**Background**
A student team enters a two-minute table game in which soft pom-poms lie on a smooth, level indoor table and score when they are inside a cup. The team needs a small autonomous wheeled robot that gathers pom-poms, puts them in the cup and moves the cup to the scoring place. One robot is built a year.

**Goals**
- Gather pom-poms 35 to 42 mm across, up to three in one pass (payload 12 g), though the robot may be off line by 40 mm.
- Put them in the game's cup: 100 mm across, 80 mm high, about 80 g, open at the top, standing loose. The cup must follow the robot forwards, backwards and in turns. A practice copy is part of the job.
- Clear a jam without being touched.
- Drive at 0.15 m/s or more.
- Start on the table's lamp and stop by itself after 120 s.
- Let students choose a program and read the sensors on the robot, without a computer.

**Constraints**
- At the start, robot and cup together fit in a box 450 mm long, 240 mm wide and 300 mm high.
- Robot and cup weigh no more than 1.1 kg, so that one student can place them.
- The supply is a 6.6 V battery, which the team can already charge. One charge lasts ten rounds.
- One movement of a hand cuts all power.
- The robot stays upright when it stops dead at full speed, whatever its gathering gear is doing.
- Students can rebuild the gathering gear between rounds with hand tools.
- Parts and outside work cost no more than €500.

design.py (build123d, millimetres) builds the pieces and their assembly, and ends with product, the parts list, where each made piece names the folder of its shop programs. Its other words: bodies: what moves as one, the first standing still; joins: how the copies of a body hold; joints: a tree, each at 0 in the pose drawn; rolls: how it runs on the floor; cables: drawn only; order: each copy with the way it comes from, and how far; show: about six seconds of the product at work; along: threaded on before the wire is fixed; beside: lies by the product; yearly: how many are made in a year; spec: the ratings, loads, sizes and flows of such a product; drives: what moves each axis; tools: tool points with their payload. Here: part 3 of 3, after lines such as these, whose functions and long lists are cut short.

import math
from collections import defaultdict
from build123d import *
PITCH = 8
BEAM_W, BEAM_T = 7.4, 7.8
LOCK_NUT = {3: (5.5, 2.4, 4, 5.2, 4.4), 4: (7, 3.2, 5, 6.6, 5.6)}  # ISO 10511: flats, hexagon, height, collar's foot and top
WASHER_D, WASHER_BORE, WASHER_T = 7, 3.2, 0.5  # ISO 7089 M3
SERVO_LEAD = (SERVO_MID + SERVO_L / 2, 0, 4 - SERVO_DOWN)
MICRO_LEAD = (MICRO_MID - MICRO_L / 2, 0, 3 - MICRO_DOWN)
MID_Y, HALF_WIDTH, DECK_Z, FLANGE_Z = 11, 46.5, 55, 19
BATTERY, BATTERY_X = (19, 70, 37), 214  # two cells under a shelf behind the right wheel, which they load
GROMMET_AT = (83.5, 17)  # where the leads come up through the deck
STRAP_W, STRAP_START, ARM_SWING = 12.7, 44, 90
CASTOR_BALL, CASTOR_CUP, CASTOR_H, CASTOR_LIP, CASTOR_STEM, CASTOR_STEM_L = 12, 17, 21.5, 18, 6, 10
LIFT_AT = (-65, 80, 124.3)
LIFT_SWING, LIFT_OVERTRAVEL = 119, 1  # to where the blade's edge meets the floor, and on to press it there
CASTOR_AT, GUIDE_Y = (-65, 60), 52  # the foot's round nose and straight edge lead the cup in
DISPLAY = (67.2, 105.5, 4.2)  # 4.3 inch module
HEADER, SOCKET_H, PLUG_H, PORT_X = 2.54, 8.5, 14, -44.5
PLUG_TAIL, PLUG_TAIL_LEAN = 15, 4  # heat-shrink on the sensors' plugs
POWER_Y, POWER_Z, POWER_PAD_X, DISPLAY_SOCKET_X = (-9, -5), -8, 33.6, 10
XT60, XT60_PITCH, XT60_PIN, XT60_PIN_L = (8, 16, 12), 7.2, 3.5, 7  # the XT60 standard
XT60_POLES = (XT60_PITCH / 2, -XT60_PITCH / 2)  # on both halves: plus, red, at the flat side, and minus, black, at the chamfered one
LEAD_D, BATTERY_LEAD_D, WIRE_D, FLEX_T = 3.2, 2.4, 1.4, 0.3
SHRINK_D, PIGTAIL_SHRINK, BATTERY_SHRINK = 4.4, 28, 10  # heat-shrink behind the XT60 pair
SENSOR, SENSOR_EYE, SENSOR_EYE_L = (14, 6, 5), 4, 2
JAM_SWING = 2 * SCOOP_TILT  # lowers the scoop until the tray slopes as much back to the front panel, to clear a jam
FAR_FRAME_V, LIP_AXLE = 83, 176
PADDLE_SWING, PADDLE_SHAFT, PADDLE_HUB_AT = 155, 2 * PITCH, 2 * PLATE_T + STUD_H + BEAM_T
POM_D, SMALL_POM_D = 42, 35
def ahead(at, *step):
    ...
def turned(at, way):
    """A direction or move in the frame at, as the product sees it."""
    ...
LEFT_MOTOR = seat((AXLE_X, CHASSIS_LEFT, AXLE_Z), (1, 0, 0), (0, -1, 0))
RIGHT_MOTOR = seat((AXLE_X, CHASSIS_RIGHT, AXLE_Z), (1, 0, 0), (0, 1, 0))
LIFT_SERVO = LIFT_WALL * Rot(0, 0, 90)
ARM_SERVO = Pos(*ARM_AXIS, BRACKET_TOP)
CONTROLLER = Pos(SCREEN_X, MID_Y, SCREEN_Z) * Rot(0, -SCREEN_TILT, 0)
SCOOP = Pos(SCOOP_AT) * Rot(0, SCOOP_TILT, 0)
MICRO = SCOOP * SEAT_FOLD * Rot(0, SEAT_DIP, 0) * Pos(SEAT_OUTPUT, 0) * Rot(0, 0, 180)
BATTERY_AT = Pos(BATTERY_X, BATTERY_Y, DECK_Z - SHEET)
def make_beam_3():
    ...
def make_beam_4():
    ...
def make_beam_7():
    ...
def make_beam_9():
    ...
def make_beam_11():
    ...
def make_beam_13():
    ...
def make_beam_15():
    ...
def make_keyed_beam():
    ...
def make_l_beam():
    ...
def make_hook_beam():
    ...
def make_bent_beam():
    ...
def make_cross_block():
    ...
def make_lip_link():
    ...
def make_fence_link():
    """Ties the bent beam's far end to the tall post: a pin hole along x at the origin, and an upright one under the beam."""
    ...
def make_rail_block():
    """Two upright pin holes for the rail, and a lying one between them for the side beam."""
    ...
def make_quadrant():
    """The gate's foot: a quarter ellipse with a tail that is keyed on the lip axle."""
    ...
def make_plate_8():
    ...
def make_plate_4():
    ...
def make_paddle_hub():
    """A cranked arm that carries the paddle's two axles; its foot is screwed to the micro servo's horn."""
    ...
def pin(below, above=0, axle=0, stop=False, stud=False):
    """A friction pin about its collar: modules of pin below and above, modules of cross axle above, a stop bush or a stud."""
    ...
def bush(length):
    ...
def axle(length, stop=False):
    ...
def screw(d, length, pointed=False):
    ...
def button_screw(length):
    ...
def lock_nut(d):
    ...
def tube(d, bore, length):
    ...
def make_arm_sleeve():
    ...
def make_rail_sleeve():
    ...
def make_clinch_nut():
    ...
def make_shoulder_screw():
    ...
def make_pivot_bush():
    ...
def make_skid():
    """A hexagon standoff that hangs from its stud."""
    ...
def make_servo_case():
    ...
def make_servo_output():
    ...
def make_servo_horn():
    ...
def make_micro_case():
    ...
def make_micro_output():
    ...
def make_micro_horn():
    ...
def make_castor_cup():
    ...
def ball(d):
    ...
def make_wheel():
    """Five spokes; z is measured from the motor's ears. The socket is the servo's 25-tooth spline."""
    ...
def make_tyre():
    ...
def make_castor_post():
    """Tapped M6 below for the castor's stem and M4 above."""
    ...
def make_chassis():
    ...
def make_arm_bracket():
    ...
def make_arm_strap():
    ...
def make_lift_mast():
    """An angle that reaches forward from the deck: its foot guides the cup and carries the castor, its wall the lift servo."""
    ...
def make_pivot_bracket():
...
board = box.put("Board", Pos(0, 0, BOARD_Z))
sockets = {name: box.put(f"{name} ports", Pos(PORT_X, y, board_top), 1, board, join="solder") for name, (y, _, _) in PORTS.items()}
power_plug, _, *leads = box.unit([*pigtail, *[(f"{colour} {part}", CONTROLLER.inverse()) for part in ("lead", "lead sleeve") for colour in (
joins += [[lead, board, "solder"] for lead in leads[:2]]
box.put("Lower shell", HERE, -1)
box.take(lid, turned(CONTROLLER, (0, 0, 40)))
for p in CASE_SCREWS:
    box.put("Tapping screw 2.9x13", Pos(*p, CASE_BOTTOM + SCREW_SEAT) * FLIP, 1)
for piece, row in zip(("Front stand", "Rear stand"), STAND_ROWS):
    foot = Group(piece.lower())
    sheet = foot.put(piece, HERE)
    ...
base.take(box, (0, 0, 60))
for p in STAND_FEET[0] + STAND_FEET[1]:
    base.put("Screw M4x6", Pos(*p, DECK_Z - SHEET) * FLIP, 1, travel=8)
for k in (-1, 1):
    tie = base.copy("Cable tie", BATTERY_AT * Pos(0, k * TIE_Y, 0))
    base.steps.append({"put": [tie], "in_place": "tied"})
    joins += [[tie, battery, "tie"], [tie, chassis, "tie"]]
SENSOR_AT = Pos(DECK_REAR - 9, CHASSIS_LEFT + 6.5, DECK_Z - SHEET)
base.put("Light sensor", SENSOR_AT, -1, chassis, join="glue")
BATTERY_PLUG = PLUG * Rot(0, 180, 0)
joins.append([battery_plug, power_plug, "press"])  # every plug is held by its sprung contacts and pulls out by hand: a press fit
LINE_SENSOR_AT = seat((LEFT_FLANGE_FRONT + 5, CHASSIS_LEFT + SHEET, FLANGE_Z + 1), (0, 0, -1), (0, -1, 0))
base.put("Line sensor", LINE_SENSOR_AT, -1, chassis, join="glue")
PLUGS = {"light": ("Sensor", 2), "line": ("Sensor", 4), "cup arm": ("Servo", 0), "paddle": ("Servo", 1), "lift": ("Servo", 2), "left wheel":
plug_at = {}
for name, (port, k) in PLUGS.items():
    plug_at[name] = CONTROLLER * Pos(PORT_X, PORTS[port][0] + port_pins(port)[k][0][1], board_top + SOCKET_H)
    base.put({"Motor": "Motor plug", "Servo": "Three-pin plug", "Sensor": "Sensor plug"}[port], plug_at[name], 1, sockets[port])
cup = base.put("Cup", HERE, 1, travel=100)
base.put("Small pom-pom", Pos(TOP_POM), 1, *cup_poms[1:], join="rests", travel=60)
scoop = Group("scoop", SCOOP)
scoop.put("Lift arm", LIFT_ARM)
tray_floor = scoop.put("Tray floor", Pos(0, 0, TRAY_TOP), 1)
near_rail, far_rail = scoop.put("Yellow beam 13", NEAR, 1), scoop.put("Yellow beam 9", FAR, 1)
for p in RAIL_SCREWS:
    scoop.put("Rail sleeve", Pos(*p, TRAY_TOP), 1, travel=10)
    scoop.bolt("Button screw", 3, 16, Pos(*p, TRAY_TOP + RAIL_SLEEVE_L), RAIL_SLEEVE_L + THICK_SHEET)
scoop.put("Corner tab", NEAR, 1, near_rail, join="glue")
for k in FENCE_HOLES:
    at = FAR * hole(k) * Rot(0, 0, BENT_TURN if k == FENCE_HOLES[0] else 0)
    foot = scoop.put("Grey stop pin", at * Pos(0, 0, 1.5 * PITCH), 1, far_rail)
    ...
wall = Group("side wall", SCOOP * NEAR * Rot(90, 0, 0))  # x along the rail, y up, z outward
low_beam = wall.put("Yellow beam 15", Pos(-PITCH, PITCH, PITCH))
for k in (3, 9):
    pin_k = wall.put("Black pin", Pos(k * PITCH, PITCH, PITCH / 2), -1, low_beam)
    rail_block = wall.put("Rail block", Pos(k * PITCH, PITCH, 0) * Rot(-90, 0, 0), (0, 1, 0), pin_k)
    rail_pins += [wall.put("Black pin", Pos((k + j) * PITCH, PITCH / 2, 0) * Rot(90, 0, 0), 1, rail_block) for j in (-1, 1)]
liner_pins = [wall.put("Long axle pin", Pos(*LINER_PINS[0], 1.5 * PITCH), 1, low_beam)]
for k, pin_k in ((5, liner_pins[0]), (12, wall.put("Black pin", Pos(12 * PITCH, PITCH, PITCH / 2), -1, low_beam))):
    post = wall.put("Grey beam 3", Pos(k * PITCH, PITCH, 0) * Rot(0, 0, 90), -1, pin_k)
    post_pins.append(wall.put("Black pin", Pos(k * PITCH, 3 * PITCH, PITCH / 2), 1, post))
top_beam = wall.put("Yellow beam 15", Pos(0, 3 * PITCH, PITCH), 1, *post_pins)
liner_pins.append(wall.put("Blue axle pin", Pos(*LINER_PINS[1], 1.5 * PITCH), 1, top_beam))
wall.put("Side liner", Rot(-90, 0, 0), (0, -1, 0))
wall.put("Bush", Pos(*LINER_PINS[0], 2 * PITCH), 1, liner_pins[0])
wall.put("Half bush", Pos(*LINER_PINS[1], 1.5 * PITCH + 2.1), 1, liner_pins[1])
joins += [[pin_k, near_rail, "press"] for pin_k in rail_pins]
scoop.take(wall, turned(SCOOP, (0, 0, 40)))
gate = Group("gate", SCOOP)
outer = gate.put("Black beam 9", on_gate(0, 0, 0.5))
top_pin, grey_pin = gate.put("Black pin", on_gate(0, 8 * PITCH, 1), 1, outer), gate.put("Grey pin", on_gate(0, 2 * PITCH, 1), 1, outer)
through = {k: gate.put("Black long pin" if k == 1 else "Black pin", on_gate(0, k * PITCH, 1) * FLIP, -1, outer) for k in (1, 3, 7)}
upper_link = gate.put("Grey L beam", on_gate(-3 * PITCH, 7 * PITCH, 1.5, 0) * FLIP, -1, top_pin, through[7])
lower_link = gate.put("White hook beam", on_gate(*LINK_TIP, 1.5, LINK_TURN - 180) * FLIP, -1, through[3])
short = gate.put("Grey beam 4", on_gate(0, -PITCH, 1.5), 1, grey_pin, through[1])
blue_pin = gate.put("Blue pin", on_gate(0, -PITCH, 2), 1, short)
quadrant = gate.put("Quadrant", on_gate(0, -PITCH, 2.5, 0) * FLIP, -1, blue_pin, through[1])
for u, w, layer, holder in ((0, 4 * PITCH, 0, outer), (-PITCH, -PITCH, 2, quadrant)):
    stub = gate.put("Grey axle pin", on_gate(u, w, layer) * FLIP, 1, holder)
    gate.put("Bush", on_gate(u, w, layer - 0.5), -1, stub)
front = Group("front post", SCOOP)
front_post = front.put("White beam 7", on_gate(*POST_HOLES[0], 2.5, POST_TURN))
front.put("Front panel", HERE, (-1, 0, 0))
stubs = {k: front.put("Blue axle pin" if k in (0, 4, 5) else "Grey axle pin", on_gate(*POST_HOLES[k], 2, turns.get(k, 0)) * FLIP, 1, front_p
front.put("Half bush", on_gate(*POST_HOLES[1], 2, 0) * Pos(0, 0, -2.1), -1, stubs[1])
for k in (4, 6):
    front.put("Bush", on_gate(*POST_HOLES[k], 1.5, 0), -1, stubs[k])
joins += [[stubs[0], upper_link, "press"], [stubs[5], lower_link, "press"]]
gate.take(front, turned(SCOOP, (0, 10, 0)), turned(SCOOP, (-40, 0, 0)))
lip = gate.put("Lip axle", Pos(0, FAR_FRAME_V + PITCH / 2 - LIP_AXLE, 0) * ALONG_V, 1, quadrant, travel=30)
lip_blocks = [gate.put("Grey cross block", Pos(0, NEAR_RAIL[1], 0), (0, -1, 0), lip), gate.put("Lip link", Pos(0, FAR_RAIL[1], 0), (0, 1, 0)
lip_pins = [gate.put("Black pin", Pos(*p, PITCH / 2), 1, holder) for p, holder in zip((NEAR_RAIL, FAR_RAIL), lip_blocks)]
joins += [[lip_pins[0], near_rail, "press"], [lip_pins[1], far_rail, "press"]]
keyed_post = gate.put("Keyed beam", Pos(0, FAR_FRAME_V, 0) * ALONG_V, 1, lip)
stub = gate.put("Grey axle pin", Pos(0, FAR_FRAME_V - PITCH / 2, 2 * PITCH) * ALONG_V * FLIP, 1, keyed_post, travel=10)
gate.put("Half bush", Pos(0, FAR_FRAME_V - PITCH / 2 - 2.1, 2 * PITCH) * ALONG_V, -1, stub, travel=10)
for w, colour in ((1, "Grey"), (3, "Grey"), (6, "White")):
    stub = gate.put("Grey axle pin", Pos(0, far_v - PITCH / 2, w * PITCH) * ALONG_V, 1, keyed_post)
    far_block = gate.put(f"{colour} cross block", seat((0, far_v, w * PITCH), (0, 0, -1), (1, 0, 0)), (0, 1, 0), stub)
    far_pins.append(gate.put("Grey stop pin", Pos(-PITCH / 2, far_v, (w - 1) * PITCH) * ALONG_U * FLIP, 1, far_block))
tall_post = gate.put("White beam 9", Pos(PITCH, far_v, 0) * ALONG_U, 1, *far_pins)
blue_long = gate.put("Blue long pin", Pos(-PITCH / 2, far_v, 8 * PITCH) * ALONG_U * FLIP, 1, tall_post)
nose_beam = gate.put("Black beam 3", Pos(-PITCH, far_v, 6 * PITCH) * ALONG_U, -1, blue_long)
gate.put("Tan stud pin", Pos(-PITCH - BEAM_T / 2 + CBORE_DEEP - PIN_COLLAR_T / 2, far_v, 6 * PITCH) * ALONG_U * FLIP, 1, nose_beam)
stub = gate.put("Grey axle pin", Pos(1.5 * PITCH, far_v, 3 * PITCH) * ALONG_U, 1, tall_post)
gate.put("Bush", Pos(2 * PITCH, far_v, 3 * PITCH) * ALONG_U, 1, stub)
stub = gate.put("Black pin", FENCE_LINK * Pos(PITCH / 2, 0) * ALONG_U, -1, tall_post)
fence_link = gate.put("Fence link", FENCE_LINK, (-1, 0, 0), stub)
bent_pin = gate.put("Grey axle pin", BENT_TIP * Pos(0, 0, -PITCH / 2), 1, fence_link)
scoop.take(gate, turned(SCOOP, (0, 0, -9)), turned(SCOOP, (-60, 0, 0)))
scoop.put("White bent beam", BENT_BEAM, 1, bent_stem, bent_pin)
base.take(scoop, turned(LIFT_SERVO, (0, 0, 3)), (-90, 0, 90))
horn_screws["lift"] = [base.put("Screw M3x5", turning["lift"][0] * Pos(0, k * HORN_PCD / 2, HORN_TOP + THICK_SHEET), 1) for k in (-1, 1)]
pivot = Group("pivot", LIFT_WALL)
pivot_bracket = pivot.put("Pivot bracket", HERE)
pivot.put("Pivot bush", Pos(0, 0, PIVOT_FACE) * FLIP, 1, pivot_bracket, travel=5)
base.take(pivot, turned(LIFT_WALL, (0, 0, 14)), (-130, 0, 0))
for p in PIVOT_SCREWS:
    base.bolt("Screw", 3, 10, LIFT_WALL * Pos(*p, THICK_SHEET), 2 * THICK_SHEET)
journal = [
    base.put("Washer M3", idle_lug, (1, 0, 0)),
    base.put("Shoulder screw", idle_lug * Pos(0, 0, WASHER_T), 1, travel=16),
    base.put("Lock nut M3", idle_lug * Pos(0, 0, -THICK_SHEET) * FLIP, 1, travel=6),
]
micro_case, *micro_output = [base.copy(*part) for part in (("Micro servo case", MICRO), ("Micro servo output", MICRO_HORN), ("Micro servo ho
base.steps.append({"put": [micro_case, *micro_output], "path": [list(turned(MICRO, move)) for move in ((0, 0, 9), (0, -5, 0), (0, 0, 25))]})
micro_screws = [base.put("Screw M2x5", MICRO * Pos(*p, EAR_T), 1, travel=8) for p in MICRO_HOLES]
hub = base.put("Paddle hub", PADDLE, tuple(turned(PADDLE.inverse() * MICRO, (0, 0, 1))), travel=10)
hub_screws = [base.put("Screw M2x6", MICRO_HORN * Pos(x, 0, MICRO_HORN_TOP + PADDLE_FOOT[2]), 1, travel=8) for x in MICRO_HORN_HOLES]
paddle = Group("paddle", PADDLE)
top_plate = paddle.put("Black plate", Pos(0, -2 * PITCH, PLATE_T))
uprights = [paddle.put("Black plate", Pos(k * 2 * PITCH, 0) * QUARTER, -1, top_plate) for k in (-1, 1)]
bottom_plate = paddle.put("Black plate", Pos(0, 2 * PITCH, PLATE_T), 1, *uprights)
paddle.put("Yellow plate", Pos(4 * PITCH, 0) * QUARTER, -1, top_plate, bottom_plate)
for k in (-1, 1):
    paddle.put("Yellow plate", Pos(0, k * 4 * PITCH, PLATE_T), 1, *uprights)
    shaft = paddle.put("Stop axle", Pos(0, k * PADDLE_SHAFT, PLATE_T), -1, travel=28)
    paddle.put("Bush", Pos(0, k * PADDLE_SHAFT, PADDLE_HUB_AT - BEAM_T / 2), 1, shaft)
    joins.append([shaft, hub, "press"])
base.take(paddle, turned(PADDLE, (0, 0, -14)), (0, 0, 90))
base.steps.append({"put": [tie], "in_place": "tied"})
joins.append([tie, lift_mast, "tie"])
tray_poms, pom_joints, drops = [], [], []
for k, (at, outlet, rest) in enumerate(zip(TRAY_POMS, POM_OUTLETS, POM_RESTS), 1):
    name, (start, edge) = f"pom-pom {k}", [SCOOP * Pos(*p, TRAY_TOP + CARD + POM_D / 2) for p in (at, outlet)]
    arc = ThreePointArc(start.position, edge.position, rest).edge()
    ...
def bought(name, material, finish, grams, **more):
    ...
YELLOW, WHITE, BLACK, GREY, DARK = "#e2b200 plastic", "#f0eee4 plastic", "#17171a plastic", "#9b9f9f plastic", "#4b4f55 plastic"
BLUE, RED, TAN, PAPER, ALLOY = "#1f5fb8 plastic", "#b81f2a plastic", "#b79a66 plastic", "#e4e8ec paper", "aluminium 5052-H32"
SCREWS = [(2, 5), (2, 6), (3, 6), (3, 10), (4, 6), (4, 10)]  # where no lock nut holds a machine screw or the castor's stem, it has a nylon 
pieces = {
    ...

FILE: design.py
    "Cable tie": bought("releasable cable tie 3.6 x 200", "PA6", BLACK, 0.6),
    "Lead tie": bought("cable tie 2.5 x 100, laced through two holes", "PA6", BLACK, 0.2),
    "Rubber grommet": bought("rubber grommet for a 10 mm hole, 10 x 7, 1.5 mm panel", "rubber", "black rubber", 0.7, flexible=True),
    "Light sensor": bought("start-light sensor, potted photocell, 3.3 V, with adhesive pad", "ABS", BLACK, 1.5),
    "Line sensor": bought("infrared line sensor, 3.3 V, with adhesive pad", "ABS", BLACK, 1.5),
    **{f"{name} pin": bought("Technic friction pin 2L", "PC", finish, 0.16) for name, finish in (("Black", BLACK), ("Grey", GREY), ("Blue", BLUE))},
    **{f"{name} long pin": bought("Technic friction pin 3L", "PC", finish, 0.25) for name, finish in (("Black", BLACK), ("Blue", BLUE))},
    "Tan stud pin": bought("Technic friction pin 1L with stud", "PC", TAN, 0.1),
    **{f"{name} axle pin": bought("Technic axle pin 2L", "PC", finish, 0.2) for name, finish in (("Grey", GREY), ("Blue", BLUE))},
    "Long axle pin": bought("Technic axle pin 3L", "PC", DARK, 0.3),
    "Grey stop pin": bought("Technic pin 3L with stop bush", "PC", GREY, 0.3),
    "Red axle": bought("Technic cross axle 2L", "acetal (POM)", RED, 0.25),
    "Grey axle": bought("Technic cross axle 3L", "acetal (POM)", GREY, 0.4),
    "Stop axle": bought("Technic cross axle 3L with stop", "acetal (POM)", GREY, 0.5),
    "Lip axle": bought("Technic cross axle 32L, cut to 22L", "acetal (POM)", GREY, 3.3),
    "Bush": bought("Technic bush", "ABS", GREY, 0.15),
    "Half bush": bought("Technic half bush", "ABS", GREY, 0.1),
    **{f"Screw M{d}x{length}": {"bought": f"ISO7045 M{d}x{length}", "finish": "blackened steel"} for d, length in SCREWS},
    "Screw M3x5": {"bought": "ISO7380 M3x5", "finish": "blackened steel"},
    "Button screw M3x16": {"bought": "ISO7380 M3x16", "finish": "blackened steel"},
    **{f"Tapping screw 2.9x{length}": {"bought": f"TAPPING 2.9x{length}"} for length in (9.5, 13)},
    "Clinch nut M4": {"bought": "CLINCH M4"},
    **{f"Lock nut M{d}": {"bought": f"ISO10511 M{d}"} for d in LOCK_NUT},
    "Washer M3": {"bought": "ISO7089 M3", "finish": "blackened steel"},
}


MOTOR_CORES, SERVO_CORES = ("#c0202c", "#141414"), ("#e8821e", "#c0202c", "#3a2018")
SENSOR_CORES = ("#e8e4e0", "#c0202c", "#141414")


def port(at, x=0, y=0, z=0, way=(0, 0, 1)):
    """A lead's end in a piece's frame, and the way it leaves."""
    return (at * Pos(x, y, z)).position, turned(at, way)


def cable(d, colour, points, start, end, riding=0):
    """So many of its last points ride with the scoop."""
    ways = [start, *[(b - a).normalized() + (c - b).normalized() for a, b, c in zip(points, points[1:], points[2:])], end]
    bodies = ["base"] * (len(points) - riding) + ["scoop"] * riding
    return {"d": d, "finish": f"{colour} plastic", "through": [[body, [round(c, 2) for c in p], [round(c, 3) for c in w.normalized()]] for body, p, w in zip(bodies, points, ways)]}


def lead(name, cores, end, riding=0):
    """Cores side by side, from a plug on the controller to a motor or sensor."""
    tailed = PLUGS[name][0] == "Sensor"
    start, up = port(plug_at[name], PLUG_TAIL_LEAN * tailed, 0, PLUG_H + PLUG_TAIL * tailed)
    across = turned(plug_at[name], (1, 0, 0))
    points = [start, *map(Vector, ROUTES[name]), end[0]]
    sides = [across * (WIRE_D if tailed else HEADER)]
    for a, b in zip(points, [*points[2:], end[0] - end[1] * 100]):
        run = (b - a).normalized()
        across = (across - run * across.dot(run)).normalized()
        sides.append(across * WIRE_D)
    return [cable(WIRE_D, colour, [p + side * (k - (len(cores) - 1) / 2) for p, side in zip(points, sides)], up, -end[1], riding) for k, colour in enumerate(cores)]


def down_the_grommet(dx, dy):
    return [(GROMMET_AT[0] + dx, GROMMET_AT[1] + dy, DECK_Z + z) for z in (4, -5)]


ROUTES = {  # from the plug on the controller outward
    "left wheel": [
        (76, 33, 122), (86, 36, 127), (91, 37, 135), (84, 36, 143), (70, 34, 137), (63.5, 32, 115), (63.5, 30, 84), (72, 25, 71),
        *down_the_grommet(0.5, 2), (96, 17, 44), (150, 8, 40), (181, 2, 35), (185, -6, 34.5),
    ],
    "right wheel": [
        (75, 41, 115), (83, 42, 119), (87, 42, 128), (77, 42, 135), (66, 41, 127), (63.5, 41, 108), (63.5, 36, 82), (73, 27, 68),
        *down_the_grommet(-0.5, 1.5), (96, 20, 42), (150, 16, 38), (181, 20, 35), (185, 28, 34.5),
    ],
    "lift": [
        (71, 23, 116), (68, 30, 120), (66.5, 40, 113), (66, 52, 100), (63, 72, 84), (58, 92, 72), (44, 97, 66), (20, 88, 68), (-2, 83, 74),
        (-15, 82, 73.5), (-30, 84, 79), (-42, 93, 98), (-46, 102, 124), (-49, 103, 138), (-57.5, 104, 143),
    ],
    "cup arm": [
        (71, 16, 117), (67, 11, 121), (64, 3, 115), (64, -14, 102), (66, -27, 100), (74, -38, 102), (80, -54, 103), (77, -69, 104),
        (67, -70, 100), (57, -61, 96), (53, -46, 90), (62, -23, 83), (76, -17, 74), (100, -22, 70), (112, -36, 66), (114, -41, 54),
        (112, -40, 40),
    ],
    "paddle": [  # round the mast's edge, then in a free loop to the servo, whose lead leaves it close to the lift's axis
        (70, 20, 123), (67, 27, 127), (64.5, 38, 120), (62.5, 50, 104), (59, 69, 84), (54, 87, 71), (42, 91, 65), (20, 83, 69), (-2, 81, 76),
        (-15, 81, 76), (-23, 82, 83), (-22, 84, 95), (-22, 79, 103), (-24, 68, 104), (-29, 57, 111), (-38, 51, 115), (-48, 50, 116), (-61, 50, 118),
    ],
    "light": [
        (73, -26, 132), (80, -33, 142), (97, -39, 140), (124, -47, 130), (142, -50, 117), (157, -50, 98), (166, -43, 74),
        (178, -41, 58), (190, -41, 52),
    ],
    "line": [
        (70, -16, 130), (65, -10, 131), (63, -6, 120), (63.5, -6, 92), (68, -3, 76), (78, 10, 68), *down_the_grommet(1, -1), (92, 6, 44),
        (110, -20, 42), (119, -30, 36),
    ],
}
FLEX_ROUTE = [  # folded in an S, so that the lid lies beside the board while the cable is plugged in
    (28, -DISPLAY[2]), (26, -5.2), (24, -5.2), (-12, -5.2), (-14, -5.2), (-15.5, -6.7), (-14, -8.2), (-12, -8.2), (19, -8.2), (21, -8.2), (22.6, -9.8),
    (21, board_top + 1), (DISPLAY_SOCKET_X + 3, board_top + 1),
]


def servo_end(at):
    return port(at, *SERVO_LEAD, way=(1, 0, 0))


def battery_lead(pole, colour):
    side = (-1, 1)[pole]
    (start, out), (end, back) = port(BATTERY_PLUG, 0, XT60_POLES[pole], XT60[2] + BATTERY_SHRINK), port(BATTERY_AT, 2 * side, -BATTERY[1] / 2, -BATTERY[2] / 2, (0, -1, 0))
    route = [(185 - 4 * side, -46, 90), (182 - 4 * side, -37, 82 + side), (184 - 3 * side, -16, 78 - side), (203 + side, 3, 68 + 2 * side), (end.X, 10, 50), (end.X, 19, 37)]
    return cable(BATTERY_LEAD_D, colour, [start, *map(Vector, route), end], out, -back)

# Rails: battery, 6.6 V, 6.3 A fuse, through the XT60 pair and the slide switch; either one stops every drive. With all drives stalled it gives 5 A.
#   Three step-down converters on it, which run up to full duty: 5 V, 3 A by U3 and by U4, and 3.3 V, 3 A by U8 for the logic's 0.8 A alone.
# Left and right wheel motor, 1 A each: a 4 A MOSFET bridge each on the battery rail, which a latch turns off at 2 A and in reset; motor ports 0 and 3, two-core leads.
#   They have no encoders: U1 floats each bridge and reads the back-EMF for speed and distance, and the gyro U5 holds the heading.
# Cup arm servo, 1 A, and paddle servo, 0.6 A: U3, servo ports 0 and 1. Lift servo, 1 A: U4, servo port 2. Pulses from U1, three-core leads.
# Start-light and line sensor: 3.3 V and an analogue input of U1, sensor ports 2 and 4, three-core leads.
# Display: 3.3 V and SPI from U2
cables = [
    *lead("left wheel", MOTOR_CORES, servo_end(LEFT_MOTOR)),
    *lead("right wheel", MOTOR_CORES, servo_end(RIGHT_MOTOR)),
    *lead("lift", SERVO_CORES, servo_end(LIFT_SERVO)),
    *lead("cup arm", SERVO_CORES, servo_end(ARM_SERVO)),
    *lead("paddle", SERVO_CORES, port(MICRO, *MICRO_LEAD, way=(-1, 0, 0)), riding=2),
    *lead("light", SENSOR_CORES, port(SENSOR_AT, -3, -SENSOR[1] / 2, -SENSOR[2] / 2, (0, -1, 0))),
    *lead("line", SENSOR_CORES, port(LINE_SENSOR_AT, -SENSOR[0] / 2, 0, -SENSOR[2] / 2, (-1, 0, 0))),
    battery_lead(0, "#c0202c"),
    battery_lead(1, "#141414"),
    cable(FLEX_T, "#c8862a", [ahead(CONTROLLER, x, 0, z) for x, z in FLEX_ROUTE], turned(CONTROLLER, (-1, 0, -1)), turned(CONTROLLER, (-1, 0, 0))),
]

if __name__ == "__main__":

    def copies(piece, shape):
        return [at * shape for at in places[piece]]

    beam_3, beam_9, cross_block = make_beam_3(), make_beam_9(), make_cross_block()
    case, output, sensor = make_servo_case(), make_servo_output(), make_sensor()
    short_pin, long_pin, axle_pin = pin(1, 1), pin(2, 1), pin(1, axle=1)
    plug_sleeve = tube(SHRINK_D, BATTERY_LEAD_D, BATTERY_SHRINK)
    assembly = Compound(children=[
        *copies("Chassis", make_chassis()),  # Chassis
        *copies("Arm bracket", make_arm_bracket()),  # Arm bracket
        *copies("Arm strap", make_arm_strap()),  # Arm strap
        *copies("Lift mast", make_lift_mast()),  # Lift mast
        *copies("Front stand", make_front_stand()),  # Front stand
        *copies("Rear stand", make_rear_stand()),  # Rear stand
        *copies("Lift arm", make_lift_arm()),  # Lift arm
        *copies("Pivot bracket", make_pivot_bracket()),  # Pivot bracket
        *copies("Arm sleeve", make_arm_sleeve()),  # Arm sleeve
        *copies("Rail sleeve", make_rail_sleeve()),  # Rail sleeve
        *copies("Castor post", make_castor_post()),  # Castor post
        *copies("Wheel", make_wheel()),  # Wheel
        *copies("Tyre", make_tyre()),  # Tyre
        *copies("Upper shell", make_upper_shell()),  # Upper shell
        *copies("Lower shell", make_lower_shell()),  # Lower shell
        *copies("Board", make_board()),  # Board
        *copies("Black beam 3", beam_3),  # Black beam 3
        *copies("Grey beam 3", beam_3),  # Grey beam 3
        *copies("Grey beam 4", make_beam_4()),  # Grey beam 4
        *copies("White beam 7", make_beam_7()),  # White beam 7
        *copies("Black beam 9", beam_9),  # Black beam 9
        *copies("White beam 9", beam_9),  # White beam 9
        *copies("Yellow beam 9", beam_9),  # Yellow beam 9
        *copies("Yellow beam 11", make_beam_11()),  # Yellow beam 11
        *copies("Yellow beam 13", make_beam_13()),  # Yellow beam 13
        *copies("Yellow beam 15", make_beam_15()),  # Yellow beam 15
        *copies("Keyed beam", make_keyed_beam()),  # Keyed beam
        *copies("Grey L beam", make_l_beam()),  # Grey L beam
        *copies("White hook beam", make_hook_beam()),  # White hook beam
        *copies("White bent beam", make_bent_beam()),  # White bent beam
        *copies("Grey cross block", cross_block),  # Grey cross block
        *copies("White cross block", cross_block),  # White cross block
        *copies("Lip link", make_lip_link()),  # Lip link
        *copies("Fence link", make_fence_link()),  # Fence link
        *copies("Rail block", make_rail_block()),  # Rail block
        *copies("Quadrant", make_quadrant()),  # Quadrant
        *copies("Black plate", make_plate_8()),  # Black plate
        *copies("Yellow plate", make_plate_4()),  # Yellow plate
        *copies("Paddle hub", make_paddle_hub()),  # Paddle hub
        *copies("Tray floor", make_tray_floor()),  # Tray floor
        *copies("Front panel", make_front_panel()),  # Front panel
        *copies("Side liner", make_side_liner()),  # Side liner
        *copies("Corner tab", make_corner_tab()),  # Corner tab
        *copies("Guard", make_guard()),  # Guard
        *copies("Cup", make_cup()),  # Cup
        *copies("Pom-pom", ball(POM_D)),  # Pom-pom
        *copies("Small pom-pom", ball(SMALL_POM_D)),  # Small pom-pom
        *copies("Motor case", case),  # Motor case
        *copies("Motor output", output),  # Motor output
        *copies("Servo case", case),  # Servo case
        *copies("Servo output", output),  # Servo output
        *copies("Servo horn", make_servo_horn()),  # Servo horn
        *copies("Micro servo case", make_micro_case()),  # Micro servo case
        *copies("Micro servo output", make_micro_output()),  # Micro servo output
        *copies("Micro servo horn", make_micro_horn()),  # Micro servo horn
        *copies("Shoulder screw", make_shoulder_screw()),  # Shoulder screw
        *copies("Pivot bush", make_pivot_bush()),  # Pivot bush
        *copies("Skid", make_skid()),  # Skid
        *copies("Skid glide", screw(4, 6)),  # Skid glide
        *copies("Castor cup", make_castor_cup()),  # Castor cup
        *copies("Castor ball", ball(CASTOR_BALL)),  # Castor ball
        *copies("Display", make_display()),  # Display
        *copies("Light pipe", make_light_pipe()),  # Light pipe
        *copies("Sensor ports", port_strip("Sensor")),  # Sensor ports
        *copies("Servo ports", port_strip("Servo")),  # Servo ports
        *copies("Motor ports", port_strip("Motor")),  # Motor ports
        *copies("Three-pin plug", lead_plug(3)),  # Three-pin plug
        *copies("Sensor plug", make_sensor_plug()),  # Sensor plug
        *copies("Motor plug", lead_plug(2)),  # Motor plug
        *copies("Battery", make_battery()),  # Battery
        *copies("Battery plug", xt60(male=False)),  # Battery plug
        *copies("Red plug sleeve", plug_sleeve),  # Red plug sleeve
        *copies("Black plug sleeve", plug_sleeve),  # Black plug sleeve
        *copies("Power plug", xt60(male=True)),  # Power plug
        *copies("Lead relief", make_lead_relief()),  # Lead relief
        *copies("Red lead", power_lead(0)),  # Red lead
        *copies("Black lead", power_lead(1)),  # Black lead
        *copies("Red lead sleeve", power_shrink(0)),  # Red lead sleeve
        *copies("Black lead sleeve", power_shrink(1)),  # Black lead sleeve
        *copies("Cable tie", make_cable_tie()),  # Cable tie
        *copies("Lead tie", make_lead_tie()),  # Lead tie
        *copies("Rubber grommet", make_rubber_grommet_grommet()),  # Rubber grommet
        *copies("Light sensor", sensor),  # Light sensor
        *copies("Line sensor", sensor),  # Line sensor
        *copies("Black pin", short_pin),  # Black pin
        *copies("Grey pin", short_pin),  # Grey pin
        *copies("Blue pin", short_pin),  # Blue pin
        *copies("Black long pin", long_pin),  # Black long pin
        *copies("Blue long pin", long_pin),  # Blue long pin
        *copies("Tan stud pin", pin(1, stud=True)),  # Tan stud pin
        *copies("Grey axle pin", axle_pin),  # Grey axle pin
        *copies("Blue axle pin", axle_pin),  # Blue axle pin
        *copies("Long axle pin", pin(2, axle=1)),  # Long axle pin
        *copies("Grey stop pin", pin(2, stop=True)),  # Grey stop pin
        *copies("Red axle", axle(2 * PITCH)),  # Red axle
        *copies("Grey axle", axle(3 * PITCH)),  # Grey axle
        *copies("Stop axle", axle(3 * PITCH, stop=True)),  # Stop axle
        *copies("Lip axle", axle(LIP_AXLE)),  # Lip axle
        *copies("Bush", bush(BEAM_T)),  # Bush
        *copies("Half bush", bush(PITCH / 2)),  # Half bush
        *copies("Screw M2x5", screw(2, 5)),  # Screw M2x5
        *copies("Screw M2x6", screw(2, 6)),  # Screw M2x6
        *copies("Screw M3x5", button_screw(5)),  # Screw M3x5
        *copies("Screw M3x6", screw(3, 6)),  # Screw M3x6
        *copies("Screw M3x10", screw(3, 10)),  # Screw M3x10
        *copies("Button screw M3x16", button_screw(16)),  # Button screw M3x16
        *copies("Screw M4x6", screw(4, 6)),  # Screw M4x6
        *copies("Screw M4x10", screw(4, 10)),  # Screw M4x10
        *copies("Tapping screw 2.9x9.5", screw(2.9, 9.5, pointed=True)),  # Tapping screw 2.9x9.5
        *copies("Tapping screw 2.9x13", screw(2.9, 13, pointed=True)),  # Tapping screw 2.9x13
        *copies("Clinch nut M4", make_clinch_nut()),  # Clinch nut M4
        *copies("Lock nut M3", lock_nut(3)),  # Lock nut M3
        *copies("Lock nut M4", lock_nut(4)),  # Lock nut M4
        *copies("Washer M3", tube(WASHER_D, WASHER_BORE, WASHER_T)),  # Washer M3
    ])

product = {
    "name": "Pom-pom robot",
    "yearly": 1,  # one team builds one robot a season
    "pieces": pieces,
    "bodies": {
        "base": [chassis],
        "left wheel": wheels["left wheel"],
        "right wheel": wheels["right wheel"],
        "castor ball": [castor_ball],
        "cup arm": [*arm.copies, *turning["cup arm"][1][1:], *horn_screws["cup arm"]],
        "scoop": [*scoop.copies, *wall.copies, *gate.copies, *front.copies, *turning["lift"][1][1:], *horn_screws["lift"], *journal, micro_case, *micro_screws],
        "paddle": [*paddle.copies, *micro_output, hub, *hub_screws],
        **{joint["moves"]: [pom] for joint, pom in zip(pom_joints, tray_poms)},
    },
    "joins": joins,
    "joints": [
        {"name": "left wheel", "type": "hinge", "on": "base", "moves": "left wheel", "at": list(LEFT_MOTOR.position), "axis": [0, -1, 0]},
        {"name": "right wheel", "type": "hinge", "on": "base", "moves": "right wheel", "at": list(RIGHT_MOTOR.position), "axis": [0, -1, 0]},
        {"name": "castor ball", "type": "hinge", "on": "base", "moves": "castor ball", "at": [*CASTOR_AT, CASTOR_BALL / 2], "axis": [0, -1, 0]},  # it rolls every way
        {"name": "cup arm", "type": "hinge", "on": "base", "moves": "cup arm", "at": list(ARM_SERVO.position), "axis": [0, 0, 1], "range": [0, ARM_SWING]},
        {"name": "lift", "type": "hinge", "on": "base", "moves": "scoop", "at": list(LIFT_AT), "axis": way_of(LIFT_SERVO, (0, 0, -1)), "range": [-LIFT_SWING - LIFT_OVERTRAVEL, 0]},
        {"name": "paddle", "type": "hinge", "on": "scoop", "moves": "paddle", "at": list(MICRO.position), "axis": way_of(MICRO, (0, 0, -1)), "range": [0, PADDLE_SWING]},
        *pom_joints,
    ],
    "drives": [
        {"joint": "left wheel", "by": turning["left wheel"][1], "rated": 0.13, "peak": 0.4, "speed": 318},
        {"joint": "right wheel", "by": turning["right wheel"][1], "rated": 0.13, "peak": 0.4, "speed": 318},
        {"joint": "cup arm", "by": turning["cup arm"][1][:2], "rated": 0.27, "peak": 0.54, "speed": 300},
        {"joint": "lift", "by": turning["lift"][1][:2], "rated": 0.27, "peak": 0.54, "speed": 300},
        {"joint": "paddle", "by": [micro_case, micro_output[0]], "rated": 0.04, "peak": 0.08, "speed": 600},
    ],
    "tools": [{"on": "Tray floor-1", "at": list((SCOOP * Pos(0, 0, POM_D / 2)).position), "payload_kg": 0.012}],
    "rolls": {"along": [-1, 0, 0], "wheels": [["left wheel", wheels["left wheel"][1]], ["right wheel", wheels["right wheel"][1]], ["castor ball", castor_ball]]},
    "cables": cables,
    "order": base.steps,
    "beside": [cup],
    "show": [
        {"move": {"cup arm": 50}, "seconds": 0.4},
        {"move": {"cup arm": 0}, "seconds": 0.4},
        {"move": dict(drops[:1]), "seconds": 0.4},
        {"move": {"paddle": PADDLE_SWING}, "seconds": 0.5},
        {"move": {"paddle": 0}, "seconds": 0.4},
        *[{"move": dict([drop]), "seconds": 0.4} for drop in drops[1:]],
        {"move": {"lift": -JAM_SWING}, "seconds": 0.7},  # the clearing movement, with the tray empty
        {"move": {"lift": 0}, "seconds": 0.7},
        {"move": {"lift": -LIFT_SWING}, "seconds": 1},
        {"move": {"roll": 150}, "seconds": 1},
        {"move": {"lift": 0}, "seconds": 1},
    ],
    "spec": {"grams": 935, "volts": 6.6},
}
